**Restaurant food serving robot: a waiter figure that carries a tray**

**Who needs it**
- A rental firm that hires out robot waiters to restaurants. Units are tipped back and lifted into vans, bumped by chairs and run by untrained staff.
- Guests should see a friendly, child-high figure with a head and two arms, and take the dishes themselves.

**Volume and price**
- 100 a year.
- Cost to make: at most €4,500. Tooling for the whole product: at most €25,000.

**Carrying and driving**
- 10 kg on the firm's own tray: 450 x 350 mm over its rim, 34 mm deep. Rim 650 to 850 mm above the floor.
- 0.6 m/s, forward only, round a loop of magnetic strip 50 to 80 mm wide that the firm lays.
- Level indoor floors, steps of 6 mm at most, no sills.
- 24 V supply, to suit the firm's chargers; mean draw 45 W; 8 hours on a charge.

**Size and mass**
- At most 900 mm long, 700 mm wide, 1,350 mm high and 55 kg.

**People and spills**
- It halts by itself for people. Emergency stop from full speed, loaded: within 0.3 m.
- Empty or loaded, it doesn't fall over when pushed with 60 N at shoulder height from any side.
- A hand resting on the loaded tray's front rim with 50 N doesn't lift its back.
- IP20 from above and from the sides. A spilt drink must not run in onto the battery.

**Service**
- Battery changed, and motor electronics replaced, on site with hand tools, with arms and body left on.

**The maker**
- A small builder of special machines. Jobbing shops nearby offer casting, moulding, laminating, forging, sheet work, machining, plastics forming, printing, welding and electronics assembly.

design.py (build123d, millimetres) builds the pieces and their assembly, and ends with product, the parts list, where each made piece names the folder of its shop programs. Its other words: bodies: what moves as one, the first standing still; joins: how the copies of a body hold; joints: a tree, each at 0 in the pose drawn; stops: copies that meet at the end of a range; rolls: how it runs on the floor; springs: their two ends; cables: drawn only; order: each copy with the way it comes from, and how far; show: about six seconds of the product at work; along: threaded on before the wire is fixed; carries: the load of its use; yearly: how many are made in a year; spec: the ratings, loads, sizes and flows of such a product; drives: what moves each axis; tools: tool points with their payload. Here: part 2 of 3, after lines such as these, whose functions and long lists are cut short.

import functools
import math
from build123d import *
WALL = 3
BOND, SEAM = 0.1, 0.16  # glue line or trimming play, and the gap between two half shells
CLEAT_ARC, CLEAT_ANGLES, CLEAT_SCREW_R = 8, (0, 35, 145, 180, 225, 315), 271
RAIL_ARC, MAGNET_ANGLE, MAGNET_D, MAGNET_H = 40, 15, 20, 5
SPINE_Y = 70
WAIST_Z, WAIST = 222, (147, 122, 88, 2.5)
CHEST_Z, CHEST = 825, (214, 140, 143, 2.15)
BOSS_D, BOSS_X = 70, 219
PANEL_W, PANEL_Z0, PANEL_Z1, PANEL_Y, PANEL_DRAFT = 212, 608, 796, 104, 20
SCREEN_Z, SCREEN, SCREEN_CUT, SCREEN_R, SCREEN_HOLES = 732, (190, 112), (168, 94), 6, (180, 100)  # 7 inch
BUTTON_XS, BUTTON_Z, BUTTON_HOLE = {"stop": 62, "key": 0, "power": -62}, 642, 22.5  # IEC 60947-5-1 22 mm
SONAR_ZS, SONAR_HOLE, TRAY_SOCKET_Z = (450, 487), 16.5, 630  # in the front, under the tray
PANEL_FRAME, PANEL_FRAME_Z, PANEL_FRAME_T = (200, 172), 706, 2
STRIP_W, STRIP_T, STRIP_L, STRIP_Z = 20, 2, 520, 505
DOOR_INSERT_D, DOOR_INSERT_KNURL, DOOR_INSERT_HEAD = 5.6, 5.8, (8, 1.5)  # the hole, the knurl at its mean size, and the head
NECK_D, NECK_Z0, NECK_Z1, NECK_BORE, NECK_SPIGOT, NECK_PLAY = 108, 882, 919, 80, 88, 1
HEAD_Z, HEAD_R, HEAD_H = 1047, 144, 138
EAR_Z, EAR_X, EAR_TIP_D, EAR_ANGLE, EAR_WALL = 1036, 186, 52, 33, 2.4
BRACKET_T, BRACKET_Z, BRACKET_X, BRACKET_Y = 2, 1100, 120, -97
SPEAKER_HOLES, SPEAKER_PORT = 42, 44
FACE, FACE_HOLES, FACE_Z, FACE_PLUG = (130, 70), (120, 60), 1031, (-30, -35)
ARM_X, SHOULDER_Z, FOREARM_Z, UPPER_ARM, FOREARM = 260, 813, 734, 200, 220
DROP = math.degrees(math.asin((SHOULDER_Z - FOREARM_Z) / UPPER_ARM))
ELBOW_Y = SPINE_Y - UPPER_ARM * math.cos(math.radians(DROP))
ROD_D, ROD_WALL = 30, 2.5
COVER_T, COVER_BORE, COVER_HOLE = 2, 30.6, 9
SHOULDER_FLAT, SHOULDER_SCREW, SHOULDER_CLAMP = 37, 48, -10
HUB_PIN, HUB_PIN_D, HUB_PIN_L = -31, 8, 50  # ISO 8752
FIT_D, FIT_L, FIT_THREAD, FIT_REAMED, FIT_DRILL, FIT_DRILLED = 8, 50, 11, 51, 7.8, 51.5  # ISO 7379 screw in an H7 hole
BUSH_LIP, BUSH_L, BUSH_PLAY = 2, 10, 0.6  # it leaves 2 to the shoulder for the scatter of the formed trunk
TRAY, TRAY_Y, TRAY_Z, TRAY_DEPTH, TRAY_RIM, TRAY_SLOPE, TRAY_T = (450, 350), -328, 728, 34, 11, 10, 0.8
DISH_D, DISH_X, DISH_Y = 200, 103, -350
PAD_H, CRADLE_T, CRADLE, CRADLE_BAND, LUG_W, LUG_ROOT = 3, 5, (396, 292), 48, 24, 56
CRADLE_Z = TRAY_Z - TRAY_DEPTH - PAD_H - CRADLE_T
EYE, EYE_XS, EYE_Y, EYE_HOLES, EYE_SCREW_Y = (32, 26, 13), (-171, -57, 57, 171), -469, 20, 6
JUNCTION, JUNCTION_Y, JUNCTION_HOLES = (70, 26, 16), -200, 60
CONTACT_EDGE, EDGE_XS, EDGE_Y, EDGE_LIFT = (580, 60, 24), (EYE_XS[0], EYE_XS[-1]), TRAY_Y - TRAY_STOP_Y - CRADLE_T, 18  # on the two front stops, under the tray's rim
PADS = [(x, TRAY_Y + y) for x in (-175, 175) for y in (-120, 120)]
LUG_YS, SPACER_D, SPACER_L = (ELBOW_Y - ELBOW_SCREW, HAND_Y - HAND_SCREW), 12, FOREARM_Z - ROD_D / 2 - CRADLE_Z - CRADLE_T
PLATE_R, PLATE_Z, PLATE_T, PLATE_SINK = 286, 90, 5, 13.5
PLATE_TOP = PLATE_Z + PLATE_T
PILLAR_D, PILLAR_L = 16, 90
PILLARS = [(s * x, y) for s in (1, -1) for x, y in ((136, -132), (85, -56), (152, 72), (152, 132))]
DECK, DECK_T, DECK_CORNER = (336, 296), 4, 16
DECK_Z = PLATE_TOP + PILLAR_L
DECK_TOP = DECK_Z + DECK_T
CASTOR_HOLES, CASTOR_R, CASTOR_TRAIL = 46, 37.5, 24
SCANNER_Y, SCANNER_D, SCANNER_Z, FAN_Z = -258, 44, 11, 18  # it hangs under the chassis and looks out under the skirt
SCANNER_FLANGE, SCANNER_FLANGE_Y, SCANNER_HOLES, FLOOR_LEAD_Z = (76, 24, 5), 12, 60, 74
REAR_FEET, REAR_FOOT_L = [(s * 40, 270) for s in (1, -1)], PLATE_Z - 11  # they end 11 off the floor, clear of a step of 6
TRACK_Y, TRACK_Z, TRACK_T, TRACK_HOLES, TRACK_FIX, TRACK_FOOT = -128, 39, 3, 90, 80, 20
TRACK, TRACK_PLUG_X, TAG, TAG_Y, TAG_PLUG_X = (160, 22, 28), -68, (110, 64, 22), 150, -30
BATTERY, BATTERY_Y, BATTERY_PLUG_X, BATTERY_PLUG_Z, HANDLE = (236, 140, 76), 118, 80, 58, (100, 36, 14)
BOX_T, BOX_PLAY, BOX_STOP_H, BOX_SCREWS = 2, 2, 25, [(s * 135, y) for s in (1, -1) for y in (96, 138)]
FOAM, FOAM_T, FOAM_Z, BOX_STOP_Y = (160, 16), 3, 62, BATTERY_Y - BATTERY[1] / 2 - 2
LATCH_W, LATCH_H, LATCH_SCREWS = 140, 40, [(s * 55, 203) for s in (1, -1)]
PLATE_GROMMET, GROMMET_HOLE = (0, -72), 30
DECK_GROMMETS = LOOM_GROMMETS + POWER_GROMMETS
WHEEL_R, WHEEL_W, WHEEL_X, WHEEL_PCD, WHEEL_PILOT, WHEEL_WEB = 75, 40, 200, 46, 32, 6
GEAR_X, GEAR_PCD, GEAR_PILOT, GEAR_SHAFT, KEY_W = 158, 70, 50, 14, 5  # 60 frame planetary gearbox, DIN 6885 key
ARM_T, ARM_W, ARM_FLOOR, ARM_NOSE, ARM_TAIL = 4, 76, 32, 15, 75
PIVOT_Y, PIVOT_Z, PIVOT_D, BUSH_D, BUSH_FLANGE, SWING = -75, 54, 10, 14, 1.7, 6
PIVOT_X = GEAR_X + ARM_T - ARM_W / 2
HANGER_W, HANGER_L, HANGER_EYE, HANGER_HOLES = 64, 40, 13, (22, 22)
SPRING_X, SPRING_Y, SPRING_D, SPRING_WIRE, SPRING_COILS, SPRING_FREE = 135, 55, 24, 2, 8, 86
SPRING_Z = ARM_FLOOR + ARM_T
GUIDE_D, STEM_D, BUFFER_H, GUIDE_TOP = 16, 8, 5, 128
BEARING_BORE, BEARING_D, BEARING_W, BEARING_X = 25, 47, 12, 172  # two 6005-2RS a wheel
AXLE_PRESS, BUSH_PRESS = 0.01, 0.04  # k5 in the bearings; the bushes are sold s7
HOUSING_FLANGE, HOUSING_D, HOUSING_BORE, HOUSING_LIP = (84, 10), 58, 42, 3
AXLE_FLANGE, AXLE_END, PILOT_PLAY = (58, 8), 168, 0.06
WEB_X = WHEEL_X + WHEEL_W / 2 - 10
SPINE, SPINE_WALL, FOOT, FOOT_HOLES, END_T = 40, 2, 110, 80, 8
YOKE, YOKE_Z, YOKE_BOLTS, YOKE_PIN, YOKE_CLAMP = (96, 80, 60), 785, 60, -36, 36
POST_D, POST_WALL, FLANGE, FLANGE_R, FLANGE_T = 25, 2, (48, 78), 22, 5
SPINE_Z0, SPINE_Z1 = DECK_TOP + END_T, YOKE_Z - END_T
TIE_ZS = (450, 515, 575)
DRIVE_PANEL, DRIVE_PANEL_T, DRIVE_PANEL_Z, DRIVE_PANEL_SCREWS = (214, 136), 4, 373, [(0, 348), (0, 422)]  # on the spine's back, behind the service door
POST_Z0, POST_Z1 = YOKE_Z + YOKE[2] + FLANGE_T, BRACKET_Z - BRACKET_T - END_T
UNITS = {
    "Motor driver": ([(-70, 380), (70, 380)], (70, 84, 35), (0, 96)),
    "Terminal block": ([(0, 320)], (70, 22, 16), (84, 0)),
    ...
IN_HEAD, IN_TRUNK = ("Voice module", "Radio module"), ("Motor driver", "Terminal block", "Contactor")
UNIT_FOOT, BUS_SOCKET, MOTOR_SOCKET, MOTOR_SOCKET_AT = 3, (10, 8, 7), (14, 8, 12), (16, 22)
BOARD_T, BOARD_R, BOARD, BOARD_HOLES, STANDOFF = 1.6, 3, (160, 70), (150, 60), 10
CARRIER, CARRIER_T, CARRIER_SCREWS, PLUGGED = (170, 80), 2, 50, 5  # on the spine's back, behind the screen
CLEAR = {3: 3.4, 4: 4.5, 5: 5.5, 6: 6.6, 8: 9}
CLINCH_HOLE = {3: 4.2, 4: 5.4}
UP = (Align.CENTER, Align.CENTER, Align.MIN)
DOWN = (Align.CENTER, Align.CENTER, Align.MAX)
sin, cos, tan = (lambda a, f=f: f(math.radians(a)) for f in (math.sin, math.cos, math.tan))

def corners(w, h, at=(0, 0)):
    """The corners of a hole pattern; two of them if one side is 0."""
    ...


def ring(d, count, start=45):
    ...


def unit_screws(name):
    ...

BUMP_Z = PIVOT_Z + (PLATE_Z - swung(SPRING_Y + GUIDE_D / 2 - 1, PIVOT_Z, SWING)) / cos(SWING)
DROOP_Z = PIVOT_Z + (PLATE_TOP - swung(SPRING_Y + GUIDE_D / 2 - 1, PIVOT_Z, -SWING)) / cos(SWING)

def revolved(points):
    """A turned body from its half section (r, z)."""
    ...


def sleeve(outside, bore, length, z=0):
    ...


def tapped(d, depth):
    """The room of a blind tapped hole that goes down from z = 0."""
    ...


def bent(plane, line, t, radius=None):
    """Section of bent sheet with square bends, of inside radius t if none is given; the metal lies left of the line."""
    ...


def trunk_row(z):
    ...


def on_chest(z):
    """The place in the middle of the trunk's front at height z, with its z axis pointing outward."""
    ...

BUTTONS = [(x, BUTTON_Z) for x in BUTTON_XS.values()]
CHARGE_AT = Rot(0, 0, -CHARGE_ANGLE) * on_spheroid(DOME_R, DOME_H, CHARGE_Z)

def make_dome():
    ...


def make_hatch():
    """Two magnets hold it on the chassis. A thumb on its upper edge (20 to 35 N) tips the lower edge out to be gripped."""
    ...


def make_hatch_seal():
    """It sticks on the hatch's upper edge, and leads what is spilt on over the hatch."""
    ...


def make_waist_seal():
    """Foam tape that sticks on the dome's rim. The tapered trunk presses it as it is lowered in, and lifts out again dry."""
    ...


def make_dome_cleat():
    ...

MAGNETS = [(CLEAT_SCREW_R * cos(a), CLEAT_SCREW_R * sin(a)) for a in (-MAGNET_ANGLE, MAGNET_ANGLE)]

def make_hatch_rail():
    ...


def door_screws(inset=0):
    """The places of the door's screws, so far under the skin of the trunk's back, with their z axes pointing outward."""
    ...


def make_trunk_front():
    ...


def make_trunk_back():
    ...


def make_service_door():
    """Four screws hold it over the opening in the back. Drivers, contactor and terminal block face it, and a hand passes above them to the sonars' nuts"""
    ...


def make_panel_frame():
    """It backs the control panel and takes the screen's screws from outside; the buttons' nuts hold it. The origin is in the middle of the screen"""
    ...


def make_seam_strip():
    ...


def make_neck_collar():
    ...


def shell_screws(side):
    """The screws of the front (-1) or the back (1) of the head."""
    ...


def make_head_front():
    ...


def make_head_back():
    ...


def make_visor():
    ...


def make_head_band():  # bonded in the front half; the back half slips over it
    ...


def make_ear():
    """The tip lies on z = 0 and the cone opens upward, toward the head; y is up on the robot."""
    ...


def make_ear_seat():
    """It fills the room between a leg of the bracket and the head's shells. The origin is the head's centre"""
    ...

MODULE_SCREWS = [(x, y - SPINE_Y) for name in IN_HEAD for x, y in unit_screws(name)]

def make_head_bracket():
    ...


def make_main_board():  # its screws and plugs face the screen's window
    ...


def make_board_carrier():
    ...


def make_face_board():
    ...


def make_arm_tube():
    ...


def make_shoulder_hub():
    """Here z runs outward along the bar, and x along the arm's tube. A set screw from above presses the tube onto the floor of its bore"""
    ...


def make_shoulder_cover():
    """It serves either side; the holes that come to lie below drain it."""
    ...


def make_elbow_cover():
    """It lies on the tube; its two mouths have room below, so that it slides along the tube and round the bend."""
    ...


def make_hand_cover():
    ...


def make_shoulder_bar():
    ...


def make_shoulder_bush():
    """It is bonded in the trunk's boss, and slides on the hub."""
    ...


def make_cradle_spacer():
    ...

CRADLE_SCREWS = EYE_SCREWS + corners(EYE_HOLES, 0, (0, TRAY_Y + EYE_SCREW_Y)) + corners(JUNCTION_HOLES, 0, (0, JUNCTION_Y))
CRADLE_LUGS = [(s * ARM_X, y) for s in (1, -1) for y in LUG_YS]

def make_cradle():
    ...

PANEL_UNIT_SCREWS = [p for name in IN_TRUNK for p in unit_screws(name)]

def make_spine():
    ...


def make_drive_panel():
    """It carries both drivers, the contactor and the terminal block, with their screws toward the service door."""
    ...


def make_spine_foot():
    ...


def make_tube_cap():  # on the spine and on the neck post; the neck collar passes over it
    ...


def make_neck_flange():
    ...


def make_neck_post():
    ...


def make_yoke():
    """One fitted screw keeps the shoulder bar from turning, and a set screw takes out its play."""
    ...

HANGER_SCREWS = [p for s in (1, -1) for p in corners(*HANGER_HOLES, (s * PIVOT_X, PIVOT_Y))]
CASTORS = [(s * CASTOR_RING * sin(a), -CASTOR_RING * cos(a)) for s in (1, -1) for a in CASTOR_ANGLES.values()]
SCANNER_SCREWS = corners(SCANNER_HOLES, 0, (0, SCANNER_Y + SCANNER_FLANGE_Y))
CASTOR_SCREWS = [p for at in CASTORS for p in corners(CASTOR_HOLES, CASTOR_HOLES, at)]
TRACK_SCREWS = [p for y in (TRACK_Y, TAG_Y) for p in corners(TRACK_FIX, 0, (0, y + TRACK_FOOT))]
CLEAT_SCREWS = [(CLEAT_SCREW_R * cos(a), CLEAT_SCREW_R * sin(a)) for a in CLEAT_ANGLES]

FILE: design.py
PLATE_UNIT_SCREWS = [p for name in UNITS if name not in IN_HEAD + IN_TRUNK for p in unit_screws(name)]
PLATE_TAPS = HANGER_SCREWS + BOX_SCREWS + LATCH_SCREWS + PLATE_UNIT_SCREWS + SCANNER_SCREWS  # M5
PLATE_SINKS = CASTOR_SCREWS + TRACK_SCREWS + REAR_FEET  # ISO 10642 M6: the battery slides over the heads
FOOT_SCREWS = corners(FOOT_HOLES, FOOT_HOLES, (0, SPINE_Y))


def make_chassis_plate():
    with BuildSketch() as well:  # motor, swing arm and wheel come up through it
        outline = [(9, 38), (146, 38), (146, 52), (172, 52), (172, 84), (230, 84)]
        Polygon(*outline, *[(x, -y) for x, y in outline[::-1]], align=None)
        fillet(well.vertices(), 6)
    with BuildPart() as plate:
        with BuildSketch():
            Circle(PLATE_R)
            for turn in (0, 180):
                add(well.sketch, rotation=turn, mode=Mode.SUBTRACT)
            with Locations(*corners(2 * SPRING_X, 0, (0, SPRING_Y))):
                SlotOverall(20, STEM_D + 2, rotation=90, mode=Mode.SUBTRACT)
            for d, places in ((5, PLATE_TAPS), (CLEAR[6], PILLARS), (CLEAR[5], CLEAT_SCREWS), (GROMMET_HOLE, [PLATE_GROMMET])):
                with Locations(*places):
                    Circle(d / 2, mode=Mode.SUBTRACT)
        extrude(amount=PLATE_T)
        with Locations(*[(x, y, PLATE_T) for x, y in PLATE_SINKS]):
            CounterSinkHole(CLEAR[6] / 2, PLATE_SINK / 2, counter_sink_angle=90)
    return plate.part


def make_deck():
    with BuildPart() as deck:
        with BuildSketch():
            RectangleRounded(*DECK, DECK_CORNER)
            for d, places in ((CLEAR[6], PILLARS), (CLEAR[8], FOOT_SCREWS), (GROMMET_HOLE, DECK_GROMMETS)):
                with Locations(*places):
                    Circle(d / 2, mode=Mode.SUBTRACT)
        extrude(amount=DECK_T)
    return deck.part


PILLAR_THREAD = 14


def make_pillar():
    thread = tapped(6, PILLAR_THREAD)
    with BuildPart() as pillar:
        Cylinder(PILLAR_D / 2, PILLAR_L, align=UP)
        chamfer(pillar.edges().filter_by(GeomType.CIRCLE), 0.5)
        with Locations(Pos(0, 0, PILLAR_L), Rot(180, 0, 0)):
            add(thread, mode=Mode.SUBTRACT)
    return pillar.part


def make_rear_foot():
    """It hangs under the chassis behind the castors, and catches the robot when it is pushed back. The origin is in its upper end"""
    r, thread = PILLAR_D / 2, tapped(6, PILLAR_THREAD)
    blank = revolved([(0, 0), (r - 0.5, 0), (r, -0.5), (r, 3 - REAR_FOOT_L), (r - 3, -REAR_FOOT_L), (0, -REAR_FOOT_L)])
    with BuildPart() as foot:
        add(blank)
        add(thread, mode=Mode.SUBTRACT)
    return foot.part


def swing_arm(side):
    """The origin is on the axle, in the gearbox's face."""
    t, floor, pivot = ARM_T, ARM_FLOOR - WHEEL_R, (PIVOT_Y, PIVOT_Z - WHEEL_R)
    inner, nose, cheek = t - ARM_W, PIVOT_Y - ARM_NOSE, 36
    channel = bent(Plane.XZ, [(inner, 2), (inner, floor), (t, floor), (t, cheek)], t)
    with BuildPart() as arm:
        extrude(channel, amount=-nose, both=True)
        with BuildSketch(Plane.YZ) as side_view:
            Polygon((nose, floor), (ARM_TAIL, floor), (ARM_TAIL, -12), (46, 2), (cheek - 2, cheek), (2 - cheek, cheek), (-46, 2), (nose, 2), align=None)
            fillet([v for v in side_view.vertices() if v.Y > floor + 1], 8)
        extrude(amount=ARM_W, both=True, mode=Mode.INTERSECT)
        with BuildSketch(Plane.XY.offset(floor)):  # the inner cheek ends short of the motor
            with Locations((inner - 10, -46)):
                RectangleRounded(10 + 3 * t, 300, t, align=Align.MIN)
        extrude(amount=2 * WHEEL_R, mode=Mode.SUBTRACT)
        with BuildSketch(Plane.YZ):
            Circle(GEAR_PILOT / 2 + 0.25)
            with Locations(*ring(GEAR_PCD, 4)):
                Circle(CLEAR[5] / 2)
            with Locations(pivot):
                Circle(BUSH_D / 2)  # H7, reamed in line
        extrude(amount=ARM_W, both=True, mode=Mode.SUBTRACT)
        with Locations((SPRING_X - GEAR_X, SPRING_Y, floor)):
            Cylinder(CLEAR[6] / 2, 4 * t, mode=Mode.SUBTRACT)
        if side < 0:
            mirror(about=Plane.YZ, mode=Mode.REPLACE)
    return arm.part


def make_swing_arm_left():
    return swing_arm(1)


def make_swing_arm_right():
    return swing_arm(-1)


def make_pivot_hanger():
    drop, half = PLATE_Z - PIVOT_Z, HANGER_W / 2
    channel = bent(Plane.XZ, [(half, -drop - HANGER_EYE), (half, 0), (-half, 0), (-half, -drop - HANGER_EYE)], ARM_T)
    with BuildPart() as hanger:
        extrude(channel, amount=HANGER_L / 2, both=True)
        fillet(hanger.edges().filter_by(Axis.X).group_by(Axis.Z)[0], 10)
        with Locations((0, 0, -drop)):
            Cylinder(PIVOT_D / 2, 2 * HANGER_W, rotation=(0, 90, 0), mode=Mode.SUBTRACT)  # H7, reamed in line
        with Locations(*corners(*HANGER_HOLES)):
            Cylinder(CLEAR[5] / 2, 4 * ARM_T, mode=Mode.SUBTRACT)
    return hanger.part


BUSH_OUT = 2  # how far a bush stands out of its cheek
PIN_D, PIN_HEAD, PIN_GRIP, PIN_GROOVE, PIN_TAIL = PIVOT_D - 0.04, (14, 3), ARM_W + 2 * BUSH_OUT + 0.4, (8, 1.3), 3


def make_pivot_pin():
    r, (head, high), (groove, wide) = PIN_D / 2, PIN_HEAD, PIN_GROOVE  # groove for DIN 6799 8
    end = -PIN_GRIP - wide - PIN_TAIL
    return revolved([(0, high), (head / 2 - 0.5, high), (head / 2, high - 0.5), (head / 2, 0), (r, 0), (r, -PIN_GRIP), (groove / 2, -PIN_GRIP), (groove / 2, -PIN_GRIP - wide), (r, -PIN_GRIP - wide), (r, end + 0.8), (r - 0.8, end), (0, end)])


GUIDE_BODY, GUIDE_L, GUIDE_THREAD, GUIDE_TAP = BUMP_Z - BUFFER_H - SPRING_Z, GUIDE_TOP - SPRING_Z, 22, 12


def make_spring_guide():
    r, stem, thread = GUIDE_D / 2, STEM_D / 2, tapped(6, GUIDE_TAP)
    blank = revolved([(0, 0), (r - 0.5, 0), (r, 0.5), (r, GUIDE_BODY - 0.5), (r - 0.5, GUIDE_BODY), (stem, GUIDE_BODY), (stem, GUIDE_L - 1), (stem - 1, GUIDE_L), (0, GUIDE_L)])  # the stem ends in M8
    with BuildPart() as guide:
        add(blank)
        add(thread, rotation=(180, 0, 0), mode=Mode.SUBTRACT)
    return guide.part


def make_suspension_spring():  # preloaded so that the two drive wheels carry half of the loaded robot
    return sleeve(SPRING_D, SPRING_D - 2 * SPRING_WIRE, PLATE_Z - SPRING_Z)


HOUSING_X = GEAR_X + ARM_T
HOUSING_SEAT = BEARING_X - HOUSING_X
HOUSING_STOP = HOUSING_SEAT + 2 * BEARING_W
PILOT_DEPTH, BORE_GROOVE, AXLE_GROOVE = 4, (49.5, 1.85), (23.9, 1.3)  # grooves to DIN 472 and DIN 471


def make_bearing_housing():
    (flange, thick), (groove, wide), bore, pilot, end = HOUSING_FLANGE, BORE_GROOVE, BEARING_D / 2, GEAR_PILOT / 2, HOUSING_STOP + HOUSING_LIP
    body = revolved([(pilot + 0.5, 0), (flange / 2 - 0.5, 0), (flange / 2, 0.5), (flange / 2, thick), (HOUSING_D / 2, thick), (HOUSING_D / 2, end - 1), (HOUSING_D / 2 - 1, end), (HOUSING_BORE / 2, end), (HOUSING_BORE / 2, HOUSING_STOP),
                     (bore, HOUSING_STOP), (bore, HOUSING_SEAT), (groove / 2, HOUSING_SEAT), (groove / 2, HOUSING_SEAT - wide), (bore, HOUSING_SEAT - wide), (bore, PILOT_DEPTH + 0.5), (bore + 0.5, PILOT_DEPTH),
                     (pilot, PILOT_DEPTH), (pilot, 0.5)])  # H7 for the bearings and for the gearbox's pilot
    with BuildPart() as housing:
        add(body)
        with Locations(*ring(GEAR_PCD, 4)):
            Cylinder(CLEAR[5] / 2, thick, align=UP, mode=Mode.SUBTRACT)
    return housing.part


AXLE_SEAT, AXLE_FACE, KEY_TOP = BEARING_X - AXLE_END, WEB_X - AXLE_END, 9.3
AXLE_STOP, AXLE_L, AXLE_SHOULDER = AXLE_SEAT + 2 * BEARING_W, AXLE_FACE + 4, 31


def make_stub_axle():
    (flange, thick), (groove, wide), r, bore, pilot = AXLE_FLANGE, AXLE_GROOVE, (BEARING_BORE + AXLE_PRESS) / 2, GEAR_SHAFT / 2, (WHEEL_PILOT - PILOT_PLAY) / 2
    body = revolved([(bore + 0.5, 0), (r - 0.5, 0), (r, 0.5), (r, AXLE_SEAT - wide), (groove / 2, AXLE_SEAT - wide), (groove / 2, AXLE_SEAT), (r, AXLE_SEAT), (r, AXLE_STOP), (AXLE_SHOULDER / 2, AXLE_STOP),
                     (AXLE_SHOULDER / 2, AXLE_FACE - thick), (flange / 2, AXLE_FACE - thick), (flange / 2, AXLE_FACE), (pilot, AXLE_FACE), (pilot, AXLE_L - 0.8), (pilot - 0.8, AXLE_L), (bore, AXLE_L), (bore, 0.5)])
    with BuildPart() as axle:
        add(body)
        Box(KEY_TOP, KEY_W, AXLE_L, align=(Align.MIN, Align.CENTER, Align.MIN), mode=Mode.SUBTRACT)  # DIN 6885 keyway
        with Locations(*ring(WHEEL_PCD, 4)):
            Cylinder(3, AXLE_L, align=UP, mode=Mode.SUBTRACT)  # M6
    return axle.part


def make_track_sensor_bracket():
    """One carries the track sensor, one the tag reader. The origin is under the chassis, over the sensor's back."""
    low = TRACK_Z - PLATE_Z - 13
    angle = bent(Plane.YZ, [(TRACK_FOOT + 10, 0), (0, 0), (0, low)], TRACK_T)
    with BuildPart() as bracket:
        extrude(angle, amount=55, both=True)
        with Locations(*corners(TRACK_FIX, 0, (0, TRACK_FOOT))):
            Cylinder(CLEAR[6] / 2, 4 * TRACK_T, mode=Mode.SUBTRACT)
        with BuildSketch(Plane.XZ):
            with Locations(*corners(TRACK_HOLES, 0, (0, TRACK_Z - PLATE_Z))):
                SlotOverall(14, CLEAR[4], rotation=90)  # sets the height over the strip
        extrude(amount=TRACK_T, both=True, mode=Mode.SUBTRACT)
    return bracket.part


def make_battery_box():
    t, half, high = BOX_T, BATTERY[0] / 2 + BOX_PLAY, BATTERY[2] + BOX_PLAY
    start, end, foot = 85, 182, half + 23
    hood = bent(Plane.XZ.offset(-start), [(-foot, 0), (-half, 0), (-half, high), (half, high), (half, 0), (foot, 0)], t)
    stop = bent(Plane.YZ, [(BOX_STOP_Y, high - BOX_STOP_H), (BOX_STOP_Y, high), (start, high)], t)
    with BuildPart() as box:
        extrude(hood, amount=end - start, dir=(0, 1, 0))
        extrude(stop, amount=half - 20, both=True)
        with Locations(*BOX_SCREWS):
            Cylinder(CLEAR[5] / 2, 4 * t, mode=Mode.SUBTRACT)
    return box.part


def make_battery_latch():
    back = BATTERY_Y + BATTERY[1] / 2
    angle = bent(Plane.YZ, [(back, LATCH_H), (back, 0), (back + 25, 0)], BOX_T)
    with BuildPart() as latch:
        extrude(angle, amount=LATCH_W / 2, both=True)
        fillet(latch.edges().filter_by(Axis.Y).group_by(Axis.Z)[-1], 6)
        with BuildSketch():
            with Locations(*LATCH_SCREWS):
                SlotOverall(CLEAR[5] + 3, CLEAR[5], rotation=90)  # it is set up against the pack
        extrude(amount=BOX_T, mode=Mode.SUBTRACT)
    return latch.part


def make_battery_pad():  # on the box's stop, squeezed by a third; with the latch off the pack slides free
    with BuildPart() as pad:
        with BuildSketch():
            RectangleRounded(*FOAM, 3)
        extrude(amount=FOAM_T)
    return pad.part


# ---------------------------------------------------------------- standard parts

@functools.cache
def cap_screw(d, length):  # ISO 4762
    head, key = {3: (5.5, 2.5), 4: (7, 3), 5: (8.5, 4), 6: (10, 5), 8: (13, 6)}[d]
    with BuildPart() as screw:
        Cylinder(head / 2, d, align=UP)
        Cylinder(d / 2, length, align=DOWN)
        with BuildSketch(Plane.XY.offset(d)):
            RegularPolygon(key / 2, 6, major_radius=False)
        extrude(amount=-0.55 * d, mode=Mode.SUBTRACT)
    return screw.part


@functools.cache
def button_screw(d, length):  # ISO 7380
    head, high = {3: (5.7, 1.65), 4: (7.6, 2.2), 6: (10.5, 3.3)}[d]
    return revolved([(0, high), (0.4 * d, high), (0.42 * head, 0.5 * high), (head / 2, 0.15 * high), (head / 2, 0), (d / 2, 0), (d / 2, -length), (0, -length)])


def countersunk_screw(length):  # ISO 10642 M6
    return revolved([(0, 0), (6.72, 0), (3, -3.72), (3, -length), (0, -length)])


def hexagon_screw(length):  # ISO 4017 M6, threaded to its head
    with BuildPart() as screw:
        with BuildSketch():
            RegularPolygon(5, 6, major_radius=False)
        extrude(amount=4)
        Cylinder(3, length, align=DOWN)
    return screw.part


def set_screw(length):  # ISO 4026 M8
    blank = revolved([(0, 0), (4, 0), (4, 0.6 - length), (3.4, -length), (0, -length)])
    with BuildPart() as screw:
        add(blank)
        with BuildSketch():
            RegularPolygon(2, 6, major_radius=False)
        extrude(amount=-4.7, mode=Mode.SUBTRACT)
    return screw.part


def make_tapping_screw():  # 2.9 x 13, pan head
    return revolved([(0, 2.4), (1.8, 2.4), (2.75, 1.4), (2.75, 0), (1.45, 0), (1.45, -10.7), (0.3, -13), (0, -13)])


def make_spring_pin():  # ISO 8752, as it sits in its hole
    r, half = HUB_PIN_D / 2 + 0.02, HUB_PIN_L / 2
    blank = revolved([(r - 1.5, -half), (r - 0.4, -half), (r, 2 - half), (r, half - 2), (r - 0.4, half), (r - 1.5, half)])
    with BuildPart() as pin:
        add(blank)
        Box(HUB_PIN_D, 0.5, HUB_PIN_L, align=(Align.MIN, Align.CENTER, Align.CENTER), mode=Mode.SUBTRACT)
    return pin.part


def make_fitted_screw():  # ISO 7379, shank f9
    shank = (FIT_D - 0.03) / 2
    blank = revolved([(0, 5.5), (6.5, 5.5), (6.5, 0), (shank, 0), (shank, 0.4 - FIT_L), (shank - 0.4, -FIT_L), (3, -FIT_L), (3, -FIT_L - FIT_THREAD), (0, -FIT_L - FIT_THREAD)])
    with BuildPart() as screw:
        add(blank)
        with BuildSketch(Plane.XY.offset(5.5)):
            RegularPolygon(2, 6, major_radius=False)
        extrude(amount=-3.3, mode=Mode.SUBTRACT)
    return screw.part


def make_clinch_nut():  # M4
    shank, body = CLINCH_HOLE[4] / 2, 7.9 / 2
    return revolved([(2, -0.9), (shank, -0.9), (shank, 0), (body, 0), (body, 2), (2, 2)])


def make_cable_tie():
    """As it lies round the spine and the loom on its sides."""
    half = [(SPINE / 2, SPINE / 2), (SPINE / 2 + 4.8, 11), (SPINE / 2 + 4.8, -11), (SPINE / 2, -SPINE / 2)]
    with BuildSketch() as bundle:
        Polygon(*half[::-1], *[(-x, y) for x, y in half], align=None)
        fillet(bundle.vertices(), 3)
    with BuildPart() as tie:
        with BuildSketch():
            add(bundle.sketch)
            offset(amount=1.2)
            with Locations((0, SPINE / 2 + 3)):
                Rectangle(8, 5)
            add(bundle.sketch, mode=Mode.SUBTRACT)
        extrude(amount=4.8)
    return tie.part


@functools.cache
def lock_nut(d):  # ISO 7040
    flats, metal, high = {6: (10, 5.2, 7), 8: (13, 6.8, 9.2)}[d]
    with BuildPart() as nut:
        with BuildSketch():
            RegularPolygon(flats / 2, 6, major_radius=False)
        extrude(amount=metal)
        Cylinder(0.46 * flats, high, align=UP)
        Cylinder(d / 2, high, align=UP, mode=Mode.SUBTRACT)
    return nut.part


def circlip(outside, bore, thick, gap):
    with BuildPart() as clip:
        add(sleeve(outside, bore, thick))
        Box(outside, gap, thick, align=(Align.MIN, Align.CENTER, Align.MIN), mode=Mode.SUBTRACT)
    return clip.part


def grommet(sheet):
    r = GROMMET_HOLE / 2
    return revolved([(r - 3, -2), (r, -2), (r + 1.2, 0), (r, 0), (r, sheet), (r + 3, sheet), (r + 3, sheet + 2), (r - 3, sheet + 2)])


def make_gearmotor():
    """Output face on z = 0, shaft along +z: flange, planetary gearbox, brushless motor, brake and encoder."""
    with BuildPart() as case:
        for z, size, length in ((0, 62, 12), (-47, 60, 8), (-55, 57, 55)):
            with BuildSketch(Plane.XY.offset(z)):
                RectangleRounded(size, size, 5)
            extrude(amount=-length)
        Cylinder(30, 50, align=DOWN)
        Cylinder(26, 142, align=DOWN)
        Cylinder(GEAR_PILOT / 2 - 0.02, ARM_T + 3, align=UP)
        with Locations((0, 26, -122)):
            Box(20, 16, 14)  # keyed socket: phases, Hall sensors, encoder and brake
        with Locations((0, 0, -20)):
            Cylinder(GEAR_SHAFT / 2 + 0.03, 40, align=UP, mode=Mode.SUBTRACT)
        with Locations(*ring(GEAR_PCD, 4)):
            Cylinder(2.5, 12, align=DOWN, mode=Mode.SUBTRACT)
    return case.part


KEY_Z, KEY_L = 14, 20


def make_gearmotor_shaft():
    with BuildPart() as shaft:
        add(revolved([(0, -20), (GEAR_SHAFT / 2 - 0.01, -20), (GEAR_SHAFT / 2 - 0.01, 36), (GEAR_SHAFT / 2 - 1, 37), (0, 37)]))
        with Locations((GEAR_SHAFT / 2 - 3, 0, KEY_Z)):
            Box(KEY_W, KEY_W, KEY_L, align=(Align.MIN, Align.CENTER, Align.MIN), mode=Mode.SUBTRACT)
    return shaft.part


def make_key():
    with BuildPart() as key:
        Box(KEY_W, KEY_W, KEY_L, align=(Align.MIN, Align.CENTER, Align.MIN))
    return key.part


def make_wheel_core():
    rim, inner, outer = WHEEL_R - 12, WHEEL_X - WHEEL_W / 2 - WEB_X, WHEEL_X + WHEEL_W / 2 - WEB_X
    with BuildPart() as core:
        add(revolved([(WHEEL_PILOT / 2, 0), (rim - 7, 0), (rim - 5, inner), (rim, inner), (rim, outer), (rim - 5, outer), (rim - 7, WHEEL_WEB), (WHEEL_PILOT / 2, WHEEL_WEB)]))
        with Locations(*ring(WHEEL_PCD, 4)):
            Cylinder(CLEAR[6] / 2, WHEEL_WEB, align=UP, mode=Mode.SUBTRACT)
    return core.part


def make_tyre():
    with BuildPart() as tyre:
        add(sleeve(2 * WHEEL_R, 2 * WHEEL_R - 24, WHEEL_W, -WHEEL_W / 2))
        fillet(tyre.edges().filter_by(GeomType.CIRCLE).group_by(SortBy.RADIUS)[-1], 4)
    return tyre.part


def make_castor_plate():
    with BuildPart() as plate:
        with BuildSketch():
            RectangleRounded(62, 62, 7)
            with Locations(*corners(CASTOR_HOLES, CASTOR_HOLES)):
                Circle(CLEAR[6] / 2, mode=Mode.SUBTRACT)
        extrude(amount=-3)
        Cylinder(24, 7, align=DOWN)
        Cylinder(6, 11, align=DOWN)
    return plate.part


def make_castor_fork():
    axle = CASTOR_R - PLATE_Z
    with BuildPart() as fork:
        with BuildSketch(Plane.YZ):
            Polygon((-17, -11), (17, -11), (CASTOR_TRAIL + 8, axle + 3), (CASTOR_TRAIL + 6, axle - 8), (CASTOR_TRAIL - 8, axle - 8), align=None)
        extrude(amount=16.5, both=True)
        with Locations((0, 0, -13)):
            Box(27, 100, 100, align=DOWN, mode=Mode.SUBTRACT)
        add(sleeve(48, 12.1, 6, -13))
        with Locations((0, 0, -7)):
            Cylinder(6.05, 4.2, align=DOWN, mode=Mode.SUBTRACT)
        with Locations((0, CASTOR_TRAIL, axle)):
            Cylinder(4, 35, rotation=(0, 90, 0))
    return fork.part


def make_castor_wheel():
    with BuildPart() as wheel:
        add(sleeve(2 * CASTOR_R, 8.06, 24, -12))
        fillet(wheel.edges().filter_by(GeomType.CIRCLE).group_by(SortBy.RADIUS)[-1], 5)
        add(sleeve(20, 8.06, 26.8, -13.4))
    return wheel.part


def floor_sensor(size, plug_x):
    """A case that hangs by two M4 screws in its back, with a socket on top."""
    with BuildPart() as sensor:
        with Locations((0, -size[1] / 2, 0)):
            Box(*size)
        fillet(sensor.edges().filter_by(Axis.Z), 3)
        with Locations((plug_x, -size[1] / 2, size[2] / 2)):
            Cylinder(5, 6, align=UP)
        with Locations(*corners(TRACK_HOLES, 0)):
            Cylinder(2, 8, rotation=(90, 0, 0), align=UP, mode=Mode.SUBTRACT)
    return sensor.part


def make_floor_scanner():
    """It hangs by its flange, with the window of its fan at the lower end and its socket behind."""
    (wide, deep, thick), r, fan, end = SCANNER_FLANGE, SCANNER_D / 2, FAN_Z - PLATE_Z, SCANNER_Z - PLATE_Z
    case = revolved([(0, 0), (r, 0), (r, fan + 12), (r - 3, fan + 9), (r - 3, fan + 5), (r - 4, fan + 5), (r - 4, fan - 5), (r - 3, fan - 5), (r - 3, end + 1), (r - 4, end), (0, end)])
    with BuildPart() as scanner:
        add(case)
        with BuildSketch():
            with Locations((0, SCANNER_FLANGE_Y)):
                RectangleRounded(wide, deep, 5)
            with Locations(*corners(SCANNER_HOLES, 0, (0, SCANNER_FLANGE_Y))):
                Circle(CLEAR[5] / 2, mode=Mode.SUBTRACT)
        extrude(amount=-thick)
        with Locations((0, 0, FLOOR_LEAD_Z - PLATE_Z)):
            Cylinder(5, r + 6, rotation=(-90, 0, 0), align=UP)
    return scanner.part


def make_battery():
    (wide, reach, high), back = HANDLE, BATTERY[1] / 2
    with BuildPart() as pack:
        Box(*BATTERY, align=UP)
        fillet(pack.edges(), 4)
        with Locations(*[(s * BATTERY_PLUG_X, back, BATTERY_PLUG_Z) for s in (1, -1)]):
            Box(28, 16, 12)  # keyed sockets of the charge and load leads, behind the rear hatch
        with BuildSketch(Plane.XY.offset(BATTERY_PLUG_Z)):  # the handle by which it is drawn out
            with Locations((0, back)):
                RectangleRounded(wide, 2 * reach, 12)
                RectangleRounded(wide - 16, 2 * reach - 16, 4, mode=Mode.SUBTRACT)
        extrude(amount=high / 2, both=True)
    return pack.part

def unit(name, terminals):
    """A cased unit on two screw feet, with its terminals on top."""
    _, size, steps = UNITS[name]
    with BuildPart() as case:
        Box(*size, align=UP)
        fillet(case.edges().filter_by(Axis.Z), 2)
        with BuildSketch():
            RectangleRounded(*[step + 12 if step else min(side - 6, 30) for step, side in zip(steps, size)], 3)
            with Locations(*corners(*steps)):
                Circle(CLEAR[4 if name in IN_HEAD else 5] / 2, mode=Mode.SUBTRACT)
        extrude(amount=UNIT_FOOT)
        with Locations(*[(x, y, size[2]) for x, y in terminals]):
            Box(8, 8, 4, align=UP)
        if name == "Motor driver":
            with Locations(*[(x, 0, size[2]) for x in range(-27, 28, 9)]):
                Box(2, 48, 8, align=UP)
            with Locations((MOTOR_SOCKET_AT[0], -size[1] / 2, MOTOR_SOCKET_AT[1])):
                Box(*MOTOR_SOCKET)
        if name == "Breaker":
            with Locations((0, -size[1] / 2, 26)):
                Box(10, 18, 8)
        if name in IN_HEAD:
            with Locations((0, size[1] / 2, size[2] / 2)):
                Box(*BUS_SOCKET)
    return case.part


TERMINALS = {"Motor driver": [(-22, -34), (-10, -34), (16, 34)], "Terminal block": [(x, y) for x in (-27, -9, 9, 27) for y in (-6, 6)], "Contactor": corners(18, 18),
             **dict.fromkeys(("Fuse holder", "Logic fuse holder", "Charge guard", "Breaker"), corners(24, 0)), "Voice module": [(-8, 12), (-22, 12)], "Radio module": [(16, 0)]}


def make_tray():
    (w, d), t = (side - 2 * TRAY_RIM for side in TRAY), TRAY_T
    with BuildPart() as tray:
        with BuildSketch(Plane.XY.offset(TRAY_DEPTH - 4)):
            RectangleRounded(*TRAY, 28)
        extrude(amount=4)
        fillet(tray.edges(), 1.8)
        for inset, mode in ((0, Mode.ADD), (t, Mode.SUBTRACT)):
            with BuildPart(mode=mode) as pan:
                for z, less in ((inset, TRAY_SLOPE + inset), (TRAY_DEPTH, inset)):
                    with BuildSketch(Plane.XY.offset(z)):
                        RectangleRounded(w - 2 * less, d - 2 * less, 20 - inset)
                loft(ruled=True)
                fillet(pan.edges().group_by(Axis.Z)[0], 9 - inset)
    return tray.part


def make_dish():
    return revolved([(0, 0), (62, 0), (DISH_D / 2, 15), (DISH_D / 2 - 1, 18), (61, 3.5), (0, 3.5)])


def make_contact_edge():
    """A rubber profile on an aluminium rail, with its lead in the rail's underside. The origin is in the middle of its back"""
    with BuildPart() as edge:
        Box(*CONTACT_EDGE, align=(Align.CENTER, Align.MAX, Align.CENTER))
        fillet(edge.edges().group_by(Axis.Y)[0], 9)
        with Locations(*[(x, 0, 0) for x in EDGE_XS]):
            Cylinder(2, 8, rotation=(90, 0, 0), align=UP, mode=Mode.SUBTRACT)  # M4
    return edge.part


def under_cradle(size, holes, lens=None):
    """A small black case that hangs on two M3 screws."""
    with BuildPart() as case:
        Box(*size, align=DOWN)
        fillet(case.edges().filter_by(Axis.Z), 1.5)
        with Locations(*holes):
            Cylinder(1.5, 7, align=DOWN, mode=Mode.SUBTRACT)
        if lens:
            with Locations(*lens):
                Cylinder(3.5, 2, mode=Mode.SUBTRACT)
    return case.part


def make_screen():
    with BuildPart() as screen:
        with BuildSketch():
            RectangleRounded(*SCREEN, 5)
        extrude(amount=8)
        with BuildSketch(Plane.XY.offset(8)):
            Rectangle(154, 86)
        extrude(amount=-1, mode=Mode.SUBTRACT)
        with BuildSketch():
            RectangleRounded(SCREEN_CUT[0] - 2, SCREEN_CUT[1] - 2, SCREEN_R)
        extrude(amount=-22)
        with Locations((0, -SCREEN_CUT[1] / 2 + 10, -22)):
            Box(16, 8, 8, align=DOWN)
        with Locations(*corners(*SCREEN_HOLES)):
            Cylinder(CLEAR[4] / 2, 8, align=UP, mode=Mode.SUBTRACT)
    return screen.part


def panel_part(head):
    """A 22 mm panel part: its head (r, z) outside, its thread and socket inside."""
    return revolved([(0, -32), (9, -32), (9, -16), (11, -16), (11, 0), *head])


def make_key_switch():
    """As it is without its key, which comes out only in the off position."""
    lock = panel_part([(14.5, 0), (14.5, 8), (13, 10), (8, 10), (8, 12), (0, 12)])
    with BuildPart() as switch:
        add(lock)
        with Locations((0, 0, 12)):
            Box(2, 8, 10, align=DOWN, mode=Mode.SUBTRACT)
    return switch.part


def make_speaker():
    with BuildPart() as speaker:
        with BuildSketch():
            RectangleRounded(52, 52, 5)
            with Locations(*corners(SPEAKER_HOLES, SPEAKER_HOLES)):
                Circle(CLEAR[3] / 2, mode=Mode.SUBTRACT)
        extrude(amount=3)
        add(revolved([(0, 3), (24, 3), (15, 14), (17, 14), (17, 26), (0, 26)]))
        Cone(22, 8, 8, align=UP, mode=Mode.SUBTRACT)
    return speaker.part


# ---------------------------------------------------------------- places

SIDES = (1, -1)  # left, right
FLIP, FROM_ABOVE = Rot(180, 0, 0), Rot(-90, 0, 0)  # the second stands a screw upright in an arm
SONAR_L = 40
TRUNK, HEAD = Pos(0, SPINE_Y, 0), Pos(0, SPINE_Y, HEAD_Z)
PANEL, ON_SPINE = (TRUNK * Pos(0, y, 0) * Rot(-90, 0, 0) * Rot(0, 0, 180) for y in (PANEL_Y + BOND, SPINE / 2 + DRIVE_PANEL_T))
FACE_AT = TRUNK * Pos(0, BRACKET_Y + BRACKET_T, FACE_Z) * Rot(90, 0, 0)
CARRIER_AT = TRUNK * Pos(0, SPINE / 2, SCREEN_Z) * Rot(-90, 0, 0)
SONARS_AT, TRAY_SOCKET_AT = [TRUNK * on_chest(z) for z in SONAR_ZS], TRUNK * on_chest(TRAY_SOCKET_Z)
ENDS = (Rot(0, 0, 0), Rot(0, 0, 180))  # front, rear


def along_x(s, x, y=0, z=WHEEL_R):
    """A place on that side whose z axis points outward and whose y axis points up."""
    return Plane((s * x, y, z), x_dir=(0, s, 0), z_dir=(s, 0, 0)).location


def unit_at(name, copy=0):
    floor = ON_SPINE if name in IN_TRUNK else Pos(0, 0, BRACKET_Z if name in IN_HEAD else PLATE_TOP)
    return floor * Pos(*UNITS[name][0][copy])


def upper_arm(s):
    return Pos(s * ARM_X, SPINE_Y, SHOULDER_Z) * Rot(90 + DROP, 0, 0)


def forearm(s):
    return Pos(s * ARM_X, ELBOW_Y, FOREARM_Z) * Rot(90, 0, 0)


def hub_place(s):
    return upper_arm(s) * Plane((0, 0, 0), x_dir=(0, 0, 1), z_dir=(s, 0, 0)).location


def strip_place(s):
    lean = math.degrees(math.atan((CHEST[0] - WAIST[0]) / (CHEST_Z - WAIST_Z)))
    return Plane((s * (trunk_row(STRIP_Z)[0] - WALL - 0.6), SPINE_Y - 1, STRIP_Z), x_dir=(s * sin(lean), 0, cos(lean)), z_dir=(-s * cos(lean), 0, sin(lean))).location


if __name__ == "__main__":
    pillar, hanger, pin, guide, spring = make_pillar(), make_pivot_hanger(), make_pivot_pin(), make_spring_guide(), make_suspension_spring()
    housing, axle, motor, shaft, key, core, tyre = make_bearing_housing(), make_stub_axle(), make_gearmotor(), make_gearmotor_shaft(), make_key(), make_wheel_core(), make_tyre()
    castor_plate, castor_fork, castor_wheel, rear_foot = make_castor_plate(), make_castor_fork(), make_castor_wheel(), make_rear_foot()
    track_bracket, cleat, rail, strip = make_track_sensor_bracket(), make_dome_cleat(), make_hatch_rail(), make_seam_strip()
    cap, bush, hub, tube, spring_pin = make_tube_cap(), make_shoulder_bush(), make_shoulder_hub(), make_arm_tube(), make_spring_pin()
    shoulder_cover, elbow_cover, hand_cover = make_shoulder_cover(), make_elbow_cover(), make_hand_cover()
    spacer, ear, seat, speaker, hatch, hatch_seal, cable_tie = make_cradle_spacer(), make_ear(), make_ear_seat(), make_speaker(), make_hatch(), make_hatch_seal(), make_cable_tie()
    units = {name: unit(name, TERMINALS[name]) for name in UNITS}
    outer_ring, inner_ring = sleeve(BEARING_D, 32.1, BEARING_W), sleeve(32, BEARING_BORE, BEARING_W)
    bore_clip, axle_clip, e_clip = circlip(BORE_GROOVE[0], 42, 1.75, 8), circlip(30, AXLE_GROOVE[0], 1.2, 3), circlip(16, PIN_GROOVE[0], 1, 6.5)
    pivot_bush = revolved([(PIVOT_D / 2, -BUSH_FLANGE), (10, -BUSH_FLANGE), (10, 0), ((BUSH_D + BUSH_PRESS) / 2, 0), ((BUSH_D + BUSH_PRESS) / 2, ARM_T + BUSH_OUT), (PIVOT_D / 2, ARM_T + BUSH_OUT)])
    buffer, washer, magnet, insert = sleeve(GUIDE_D, STEM_D - 0.3, BUFFER_H), sleeve(16, 8.4, 1.6), sleeve(MAGNET_D, 0, MAGNET_H), sleeve(6, 5, 10, -10)
    plate_grommet, deck_grommet, panel_nut = grommet(PLATE_T), grommet(DECK_T), sleeve(28, 22, 4)
    standoff, clinch, sunk_screw, tapping_screw = sleeve(CLINCH_HOLE[3], 3, STANDOFF), make_clinch_nut(), countersunk_screw(16), make_tapping_screw()
    sonar, sonar_nut = revolved([(0, -SONAR_L), (8, -SONAR_L), (8, 0), (9.5, 0), (9, 1.5), (0, 1.5)]), sleeve(22, 16, 4)
    door_insert = revolved([(2, WALL), (DOOR_INSERT_KNURL / 2, WALL), (DOOR_INSERT_KNURL / 2, 0), (DOOR_INSERT_HEAD[0] / 2, 0), (DOOR_INSERT_HEAD[0] / 2, -DOOR_INSERT_HEAD[1]), (2, -DOOR_INSERT_HEAD[1])])
    button, socket = panel_part([(12.5, 0), (11, 2), (8.5, 2), (8.5, 3), (0, 3)]), panel_part([(13.5, 0), (13.5, 3), (9, 3), (9, -6), (0, -6)])
    behind_panel = PANEL * Pos(0, 0, -BOND - WALL - PANEL_FRAME_T)
    tray_pad = revolved([(0, 0), (10, 0), (8.4, -PAD_H), (0, -PAD_H)])
    eye = under_cradle(EYE, corners(EYE_HOLES, 0, (0, EYE_SCREW_Y)), [Location((x, -EYE[1] / 2, -EYE[2] / 2), (90, 0, 0)) for x in (-7, 7)])
    assembly = Compound(children=[
        Pos(0, 0, PLATE_Z) * make_chassis_plate(),  # Chassis plate-1
        *[Pos(s * PIVOT_X, PIVOT_Y, PLATE_Z) * hanger for s in SIDES],  # Pivot hanger
        *[Pos(x, y, PLATE_Z - ARM_T) * FLIP * cap_screw(5, 10) for x, y in HANGER_SCREWS],  # Hanger screw
        *[Pos(x, y, PLATE_Z) * castor_plate for x, y in CASTORS],  # Castor plate
        *[Pos(x, y, PLATE_Z) * castor_fork for x, y in CASTORS],  # Castor fork
        *[along_x(1, x, y + CASTOR_TRAIL, CASTOR_R) * castor_wheel for x, y in CASTORS],  # Castor wheel
        *[Pos(x, y, PLATE_TOP - 0.03) * sunk_screw for x, y in CASTOR_SCREWS],  # Castor screw
        *[Pos(x, y, PLATE_Z - 3) * Rot(180, 0, 90) * lock_nut(6) for x, y in CASTOR_SCREWS],  # Castor nut
        *[Pos(x, y, PLATE_Z) * rear_foot for x, y in REAR_FEET],  # Rear foot
        *[Pos(x, y, PLATE_TOP - 0.03) * sunk_screw for x, y in REAR_FEET],  # Rear foot screw
        *[Pos(0, y, PLATE_Z) * track_bracket for y in (TRACK_Y, TAG_Y)],  # Track sensor bracket
        Pos(0, TRACK_Y, TRACK_Z) * floor_sensor(TRACK, TRACK_PLUG_X),  # Track sensor-1
        Pos(0, TAG_Y, TRACK_Z) * floor_sensor(TAG, TAG_PLUG_X),  # Tag reader-1
        *[Pos(x, y + TRACK_T, TRACK_Z) * Rot(-90, 0, 0) * cap_screw(4, 10) for y in (TRACK_Y, TAG_Y) for x, _ in corners(TRACK_HOLES, 0)],  # Track sensor screw
        *[Pos(x, y, PLATE_TOP - 0.03) * sunk_screw for x, y in TRACK_SCREWS],  # Bracket screw
        *[Pos(x, y, PLATE_Z - TRACK_T) * FLIP * lock_nut(6) for x, y in TRACK_SCREWS],  # Bracket nut
        Pos(0, SCANNER_Y, PLATE_Z) * make_floor_scanner(),  # Floor scanner-1
        *[Pos(x, y, PLATE_Z - SCANNER_FLANGE[2]) * FLIP * cap_screw(5, 10) for x, y in SCANNER_SCREWS],  # Scanner screw
        Pos(GEAR_X, 0, WHEEL_R) * make_swing_arm_left(),  # Swing arm left-1
        Pos(-GEAR_X, 0, WHEEL_R) * make_swing_arm_right(),  # Swing arm right-1
        *[Pos(s * PIVOT_X, 0, 0) * along_x(way, ARM_W / 2 - ARM_T, PIVOT_Y, PIVOT_Z) * pivot_bush for s in SIDES for way in (s, -s)],  # Pivot bush
        *[along_x(s, PIVOT_X - PIN_GRIP / 2, PIVOT_Y, PIVOT_Z) * FLIP * pin for s in SIDES],  # Pivot pin
        *[along_x(s, PIVOT_X + PIN_GRIP / 2 + 0.1, PIVOT_Y, PIVOT_Z) * Rot(0, 0, 90) * e_clip for s in SIDES],  # Pin clip
        *[along_x(s, GEAR_X) * motor for s in SIDES],  # Gearmotor
        *[along_x(s, GEAR_X) * shaft for s in SIDES],  # Gearmotor shaft
        *[along_x(s, GEAR_X + KEY_Z) * Pos(GEAR_SHAFT / 2 - 3, 0, 0) * key for s in SIDES],  # Parallel key
        *[along_x(s, HOUSING_X) * housing for s in SIDES],  # Bearing housing
        *[along_x(s, BEARING_X + k * BEARING_W) * outer_ring for s in SIDES for k in (0, 1)],  # Wheel bearing outer ring
        *[along_x(s, BEARING_X + k * BEARING_W) * inner_ring for s in SIDES for k in (0, 1)],  # Wheel bearing inner ring
        *[along_x(s, BEARING_X - 1.75) * bore_clip for s in SIDES],  # Bore circlip
        *[along_x(s, BEARING_X - 1.2) * Rot(0, 0, 180) * axle_clip for s in SIDES],  # Axle circlip
        *[along_x(s, AXLE_END) * axle for s in SIDES],  # Stub axle
        *[along_x(s, HOUSING_X + HOUSING_FLANGE[1]) * Pos(*p) * cap_screw(5, 25) for s in SIDES for p in ring(GEAR_PCD, 4)],  # Gearbox screw
        *[along_x(s, WEB_X) * core for s in SIDES],  # Wheel core
        *[along_x(s, WHEEL_X) * tyre for s in SIDES],  # Tyre
        *[along_x(s, WEB_X + WHEEL_WEB) * Pos(*p) * cap_screw(6, 14) for s in SIDES for p in ring(WHEEL_PCD, 4)],  # Wheel screw
        *[Pos(s * SPRING_X, SPRING_Y, SPRING_Z) * guide for s in SIDES],  # Spring guide
        *[Pos(s * SPRING_X, SPRING_Y, ARM_FLOOR) * FLIP * button_screw(6, 12) for s in SIDES],  # Guide screw, thread lock
        *[Pos(s * SPRING_X, SPRING_Y, SPRING_Z) * spring for s in SIDES],  # Suspension spring
        *[Pos(s * SPRING_X, SPRING_Y, z) * buffer for s in SIDES for z in (BUMP_Z - BUFFER_H, DROOP_Z)],  # Buffer
        *[Pos(s * SPRING_X, SPRING_Y, DROOP_Z + BUFFER_H) * washer for s in SIDES],  # Buffer washer
        *[Pos(s * SPRING_X, SPRING_Y, DROOP_Z + BUFFER_H + 1.6) * lock_nut(8) for s in SIDES],  # Buffer nut
        Pos(*PLATE_GROMMET, PLATE_Z) * plate_grommet,  # Chassis grommet-1
        Pos(0, 0, PLATE_TOP) * make_battery_box(),  # Battery box-1
        Pos(0, BOX_STOP_Y, PLATE_TOP + FOAM_Z) * Rot(-90, 0, 0) * make_battery_pad(),  # Battery pad-1
        Pos(0, BATTERY_Y, PLATE_TOP) * make_battery(),  # Battery-1
        Pos(0, 0, PLATE_TOP) * make_battery_latch(),  # Battery latch-1
        *[Pos(x, y, PLATE_TOP + BOX_T) * cap_screw(5, 8) for x, y in BOX_SCREWS],  # Battery box screw
        *[Pos(x, y, PLATE_TOP + BOX_T) * cap_screw(5, 8) for x, y in LATCH_SCREWS],  # Latch screw
        unit_at("Fuse holder") * units["Fuse holder"],  # Fuse holder-1
        unit_at("Logic fuse holder") * units["Logic fuse holder"],  # Logic fuse holder-1
        unit_at("Charge guard") * units["Charge guard"],  # Charge guard-1
        unit_at("Breaker") * units["Breaker"],  # Breaker-1
        *[Pos(x, y, PLATE_TOP + UNIT_FOOT) * cap_screw(5, 8) for x, y in PLATE_UNIT_SCREWS],  # Unit screw, thread lock
        *[Pos(x, y, PLATE_TOP) * pillar for x, y in PILLARS],  # Pillar
        *[Pos(x, y, PLATE_Z) * FLIP * cap_screw(6, 14) for x, y in PILLARS],  # Pillar screw
        Pos(0, 0, DECK_Z) * make_deck(),  # Deck-1
        *[Pos(x, y, DECK_TOP) * cap_screw(6, 14) for x, y in PILLARS],  # Deck screw
        *[Pos(x, y, DECK_Z) * deck_grommet for x, y in DECK_GROMMETS],  # Deck grommet
        Pos(0, SPINE_Y, DECK_TOP) * make_spine_foot(),  # Spine foot-1
        Pos(0, SPINE_Y, SPINE_Z0) * make_spine(),  # Spine-1
        *[Pos(0, SPINE_Y, z) * cap for z in (SPINE_Z1, POST_Z1)],  # Tube cap
        *[Pos(x, y, DECK_Z) * FLIP * cap_screw(8, 12) for x, y in FOOT_SCREWS],  # Spine screw
        *[Pos(0, SPINE_Y, z) * cable_tie for z in TIE_ZS],  # Cable tie
        ON_SPINE * Pos(0, DRIVE_PANEL_Z, -DRIVE_PANEL_T) * make_drive_panel(),  # Drive panel-1
        *[ON_SPINE * Pos(*p) * cap_screw(4, 8) for p in DRIVE_PANEL_SCREWS],  # Drive panel screw
        *[unit_at("Motor driver", k) * units["Motor driver"] for k in (0, 1)],  # Motor driver
        unit_at("Terminal block") * units["Terminal block"],  # Terminal block-1
        unit_at("Contactor") * units["Contactor"],  # Contactor-1
        *[ON_SPINE * Pos(*p, UNIT_FOOT) * cap_screw(5, 8) for p in PANEL_UNIT_SCREWS],  # Panel unit screw, thread lock
        CARRIER_AT * make_board_carrier(),  # Board carrier-1
        *[CARRIER_AT * Pos(*p) * standoff for p in corners(*BOARD_HOLES)],  # Board standoff
        *[CARRIER_AT * Pos(*p, CARRIER_T) * cap_screw(4, 8) for p in corners(0, CARRIER_SCREWS)],  # Carrier screw
        CARRIER_AT * Pos(0, 0, STANDOFF) * make_main_board(),  # Main board-1
        *[CARRIER_AT * Pos(*p, STANDOFF + BOARD_T) * cap_screw(3, 8) for p in corners(*BOARD_HOLES)],  # Board screw
        Pos(0, SPINE_Y, YOKE_Z) * make_yoke(),  # Yoke-1
        Pos(0, SPINE_Y, POST_Z0) * make_neck_post(),  # Neck post-1
        Pos(0, SPINE_Y, POST_Z0 - FLANGE_T) * make_neck_flange(),  # Neck flange-1
        *[TRUNK * Pos(x, y, POST_Z0) * cap_screw(8, 75) for x, y in corners(0, YOKE_BOLTS)],  # Yoke bolt
        Pos(0, 0, 0) * make_dome(),  # Dome-1
        Pos(0, 0, 0) * make_waist_seal(),  # Waist seal-1
        *[Pos(0, 0, PLATE_TOP) * Rot(0, 0, a) * cleat for a in CLEAT_ANGLES],  # Dome cleat
        *[Pos(x, y, PLATE_TOP) * FLIP * insert for x, y in CLEAT_SCREWS],  # Cleat insert
        *[Pos(x, y, PLATE_Z) * FLIP * cap_screw(5, 14) for x, y in CLEAT_SCREWS],  # Dome screw
        *[end * hatch for end in ENDS],  # Hatch
        *[end * hatch_seal for end in ENDS],  # Hatch seal
        *[end * Pos(0, 0, PLATE_TOP) * Rot(0, 0, -90) * rail for end in ENDS],  # Hatch rail
        *[end * Pos(y, -x, PLATE_TOP) * magnet for end in ENDS for x, y in MAGNETS],  # Hatch magnet
        CHARGE_AT * Pos(0, 0, -0.18) * socket,  # Charge socket-1
        CHARGE_AT * Pos(0, 0, -0.18) * revolved([(0, -2), (8.6, -2), (9.15, -1), (9.15, 3), (14.5, 3), (14.5, 4.5), (0, 5)]),  # Socket cap-1
        TRUNK * make_trunk_front(),  # Trunk front-1
        TRUNK * make_trunk_back(),  # Trunk back-1
        *[strip_place(s) * strip for s in SIDES],  # Seam strip
        *[TRUNK * at * Pos(0, 0, -BOND) * door_insert for at in door_screws(WALL)],  # Door insert
        TRUNK * make_service_door(),  # Service door-1
        *[TRUNK * at * button_screw(4, 8) for at in door_screws(-BOND - WALL)],  # Door screw
        *[at * sonar for at in SONARS_AT],  # Sonar
        *[at * Pos(0, 0, -WALL - 0.1) * FLIP * sonar_nut for at in SONARS_AT],  # Sonar nut
        TRAY_SOCKET_AT * socket,  # Tray socket-1
        PANEL * Pos(0, SCREEN_Z, 0) * make_screen(),  # Touch screen-1
        behind_panel * Pos(0, SCREEN_Z, 0) * make_panel_frame(),  # Panel frame-1
        *[behind_panel * Pos(*p) * FLIP * clinch for p in corners(*SCREEN_HOLES, (0, SCREEN_Z))],  # Screen nut
        *[PANEL * Pos(*p, 8) * button_screw(4, 16) for p in corners(*SCREEN_HOLES, (0, SCREEN_Z))],  # Screen screw
        PANEL * Pos(BUTTON_XS["stop"], BUTTON_Z, 0) * panel_part([(14.5, 0), (14.5, 8), (9, 8), (9, 16), (20, 16), (20, 23), (14, 28), (0, 30)]),  # Emergency stop button-1
        PANEL * Pos(BUTTON_XS["key"], BUTTON_Z, 0) * make_key_switch(),  # Brake release key switch-1
        PANEL * Pos(BUTTON_XS["power"], BUTTON_Z, 0) * button,  # Power button-1
        *[at * FLIP * panel_nut for at in (*[behind_panel * Pos(*p) for p in BUTTONS], CHARGE_AT * Pos(0, 0, -WALL - 0.36), TRAY_SOCKET_AT * Pos(0, 0, -WALL - 0.2))],  # Panel nut
        Pos(0, SPINE_Y, SHOULDER_Z) * make_shoulder_bar(),  # Shoulder bar-1
        TRUNK * Pos(YOKE_PIN, 0, YOKE_Z + YOKE[2]) * make_fitted_screw(),  # Fitted screw-1
        TRUNK * Pos(YOKE_CLAMP, 0, SHOULDER_Z + ROD_D / 2 + 16) * set_screw(16),  # Yoke set screw-1
        *[along_x(s, BOSS_X + BOND + BUSH_LIP, SPINE_Y, SHOULDER_Z) * FLIP * bush for s in SIDES],  # Shoulder bush
        *[hub_place(s) * hub for s in SIDES],  # Shoulder hub
        *[upper_arm(s) * Pos(s * HUB_PIN, 0, 0) * FROM_ABOVE * spring_pin for s in SIDES],  # Hub pin
        *[upper_arm(s) * Rot(0, 0, 90 - 90 * s) * shoulder_cover for s in SIDES],  # Shoulder cover
        *[upper_arm(s) * tube for s in SIDES],  # Arm tube
        *[upper_arm(s) * Pos(0, ROD_D / 2 + 12, SHOULDER_CLAMP) * FROM_ABOVE * set_screw(12) for s in SIDES],  # Arm set screw
        *[upper_arm(s) * Pos(0, COVER_BORE / 2 + COVER_T, SHOULDER_SCREW) * FROM_ABOVE * cap_screw(4, 8) for s in SIDES],  # Cover screw
        *[forearm(s) * elbow_cover for s in SIDES],  # Elbow cover
        *[forearm(s) * Pos(0, 0, FOREARM) * hand_cover for s in SIDES],  # Hand cover
        *[Pos(x, y, CRADLE_Z + CRADLE_T) * spacer for x, y in CRADLE_LUGS],  # Cradle spacer
        Pos(0, 0, CRADLE_Z) * make_cradle(),  # Cradle-1
        Pos(0, EDGE_Y, CRADLE_Z + EDGE_LIFT) * make_contact_edge(),  # Contact edge-1
        *[Pos(x, EDGE_Y + CRADLE_T, CRADLE_Z + EDGE_LIFT) * Rot(-90, 0, 0) * button_screw(4, 12) for x in EDGE_XS],  # Edge screw
        *[Pos(s * ARM_X, LUG_YS[0], FOREARM_Z + ROD_D / 2) * cap_screw(6, 75) for s in SIDES],  # Elbow bolt
        *[Pos(s * ARM_X, LUG_YS[0], CRADLE_Z) * FLIP * lock_nut(6) for s in SIDES],  # Elbow nut
        *[Pos(s * ARM_X, LUG_YS[1], CRADLE_Z) * FLIP * hexagon_screw(65) for s in SIDES],  # Hand screw
        *[Pos(x, EYE_Y, CRADLE_Z) * eye for x in EYE_XS],  # Obstacle sensor
        Pos(0, TRAY_Y, CRADLE_Z) * under_cradle(EYE, corners(EYE_HOLES, 0, (0, EYE_SCREW_Y)), [(0, -EYE_SCREW_Y)]),  # Tray sensor-1
        Pos(0, JUNCTION_Y, CRADLE_Z) * under_cradle(JUNCTION, corners(JUNCTION_HOLES, 0)),  # Sensor junction box-1
        *[Pos(x, y, CRADLE_Z + CRADLE_T) * button_screw(3, 10) for x, y in CRADLE_SCREWS],  # Sensor screw
        *[Pos(x, y, CRADLE_Z + CRADLE_T) * FLIP * tray_pad for x, y in PADS],  # Tray pad
        Pos(0, TRAY_Y, TRAY_Z - TRAY_DEPTH) * make_tray(),  # Tray-1
        *[Pos(s * DISH_X, DISH_Y, TRAY_Z - TRAY_DEPTH + TRAY_T) * make_dish() for s in SIDES],  # Dish
        Pos(0, SPINE_Y, NECK_Z0) * make_neck_collar(),  # Neck collar-1
        Pos(0, SPINE_Y, BRACKET_Z) * make_head_bracket(),  # Head bracket-1
        *[TRUNK * Pos(x, y, BRACKET_Z) * cap_screw(8, 12) for x, y in corners(0, YOKE_BOLTS)],  # Head bolt
        *[along_x(s, BRACKET_X - BRACKET_T, SPINE_Y, EAR_Z) * FLIP * clinch for s in SIDES],  # Ear nut
        *[along_x(s, BRACKET_X - BRACKET_T, SPINE_Y, EAR_Z) * FLIP * speaker for s in SIDES],  # Speaker
        *[HEAD * Rot(0, 0, 90 - 90 * s) * seat for s in SIDES],  # Ear seat
        *[along_x(s, BRACKET_X - BRACKET_T - 3, SPINE_Y, EAR_Z) * Pos(*p) * FLIP * tapping_screw for s in SIDES for p in corners(SPEAKER_HOLES, SPEAKER_HOLES)],  # Speaker screw
        *[TRUNK * Pos(*p, BRACKET_Z - BRACKET_T) * FLIP * clinch for p in MODULE_SCREWS],  # Module nut
        unit_at("Voice module") * units["Voice module"],  # Voice module-1
        unit_at("Radio module") * units["Radio module"],  # Radio module-1
        *[TRUNK * Pos(*p, BRACKET_Z + UNIT_FOOT) * cap_screw(4, 8) for p in MODULE_SCREWS],  # Module screw
        *[FACE_AT * Pos(*p) * standoff for p in corners(*FACE_HOLES)],  # Face standoff
        FACE_AT * Pos(0, 0, STANDOFF) * make_face_board(),  # Face board-1
        *[FACE_AT * Pos(*p, STANDOFF + BOARD_T) * cap_screw(3, 8) for p in corners(*FACE_HOLES)],  # Face screw
        HEAD * make_head_front(),  # Head front-1
        HEAD * make_visor(),  # Visor-1
        HEAD * make_head_band(),  # Head band-1
        HEAD * make_head_back(),  # Head back-1
        *[HEAD * at * Pos(0, 0, BOND) * tapping_screw for side in (-1, 1) for at in shell_screws(side)],  # Head screw
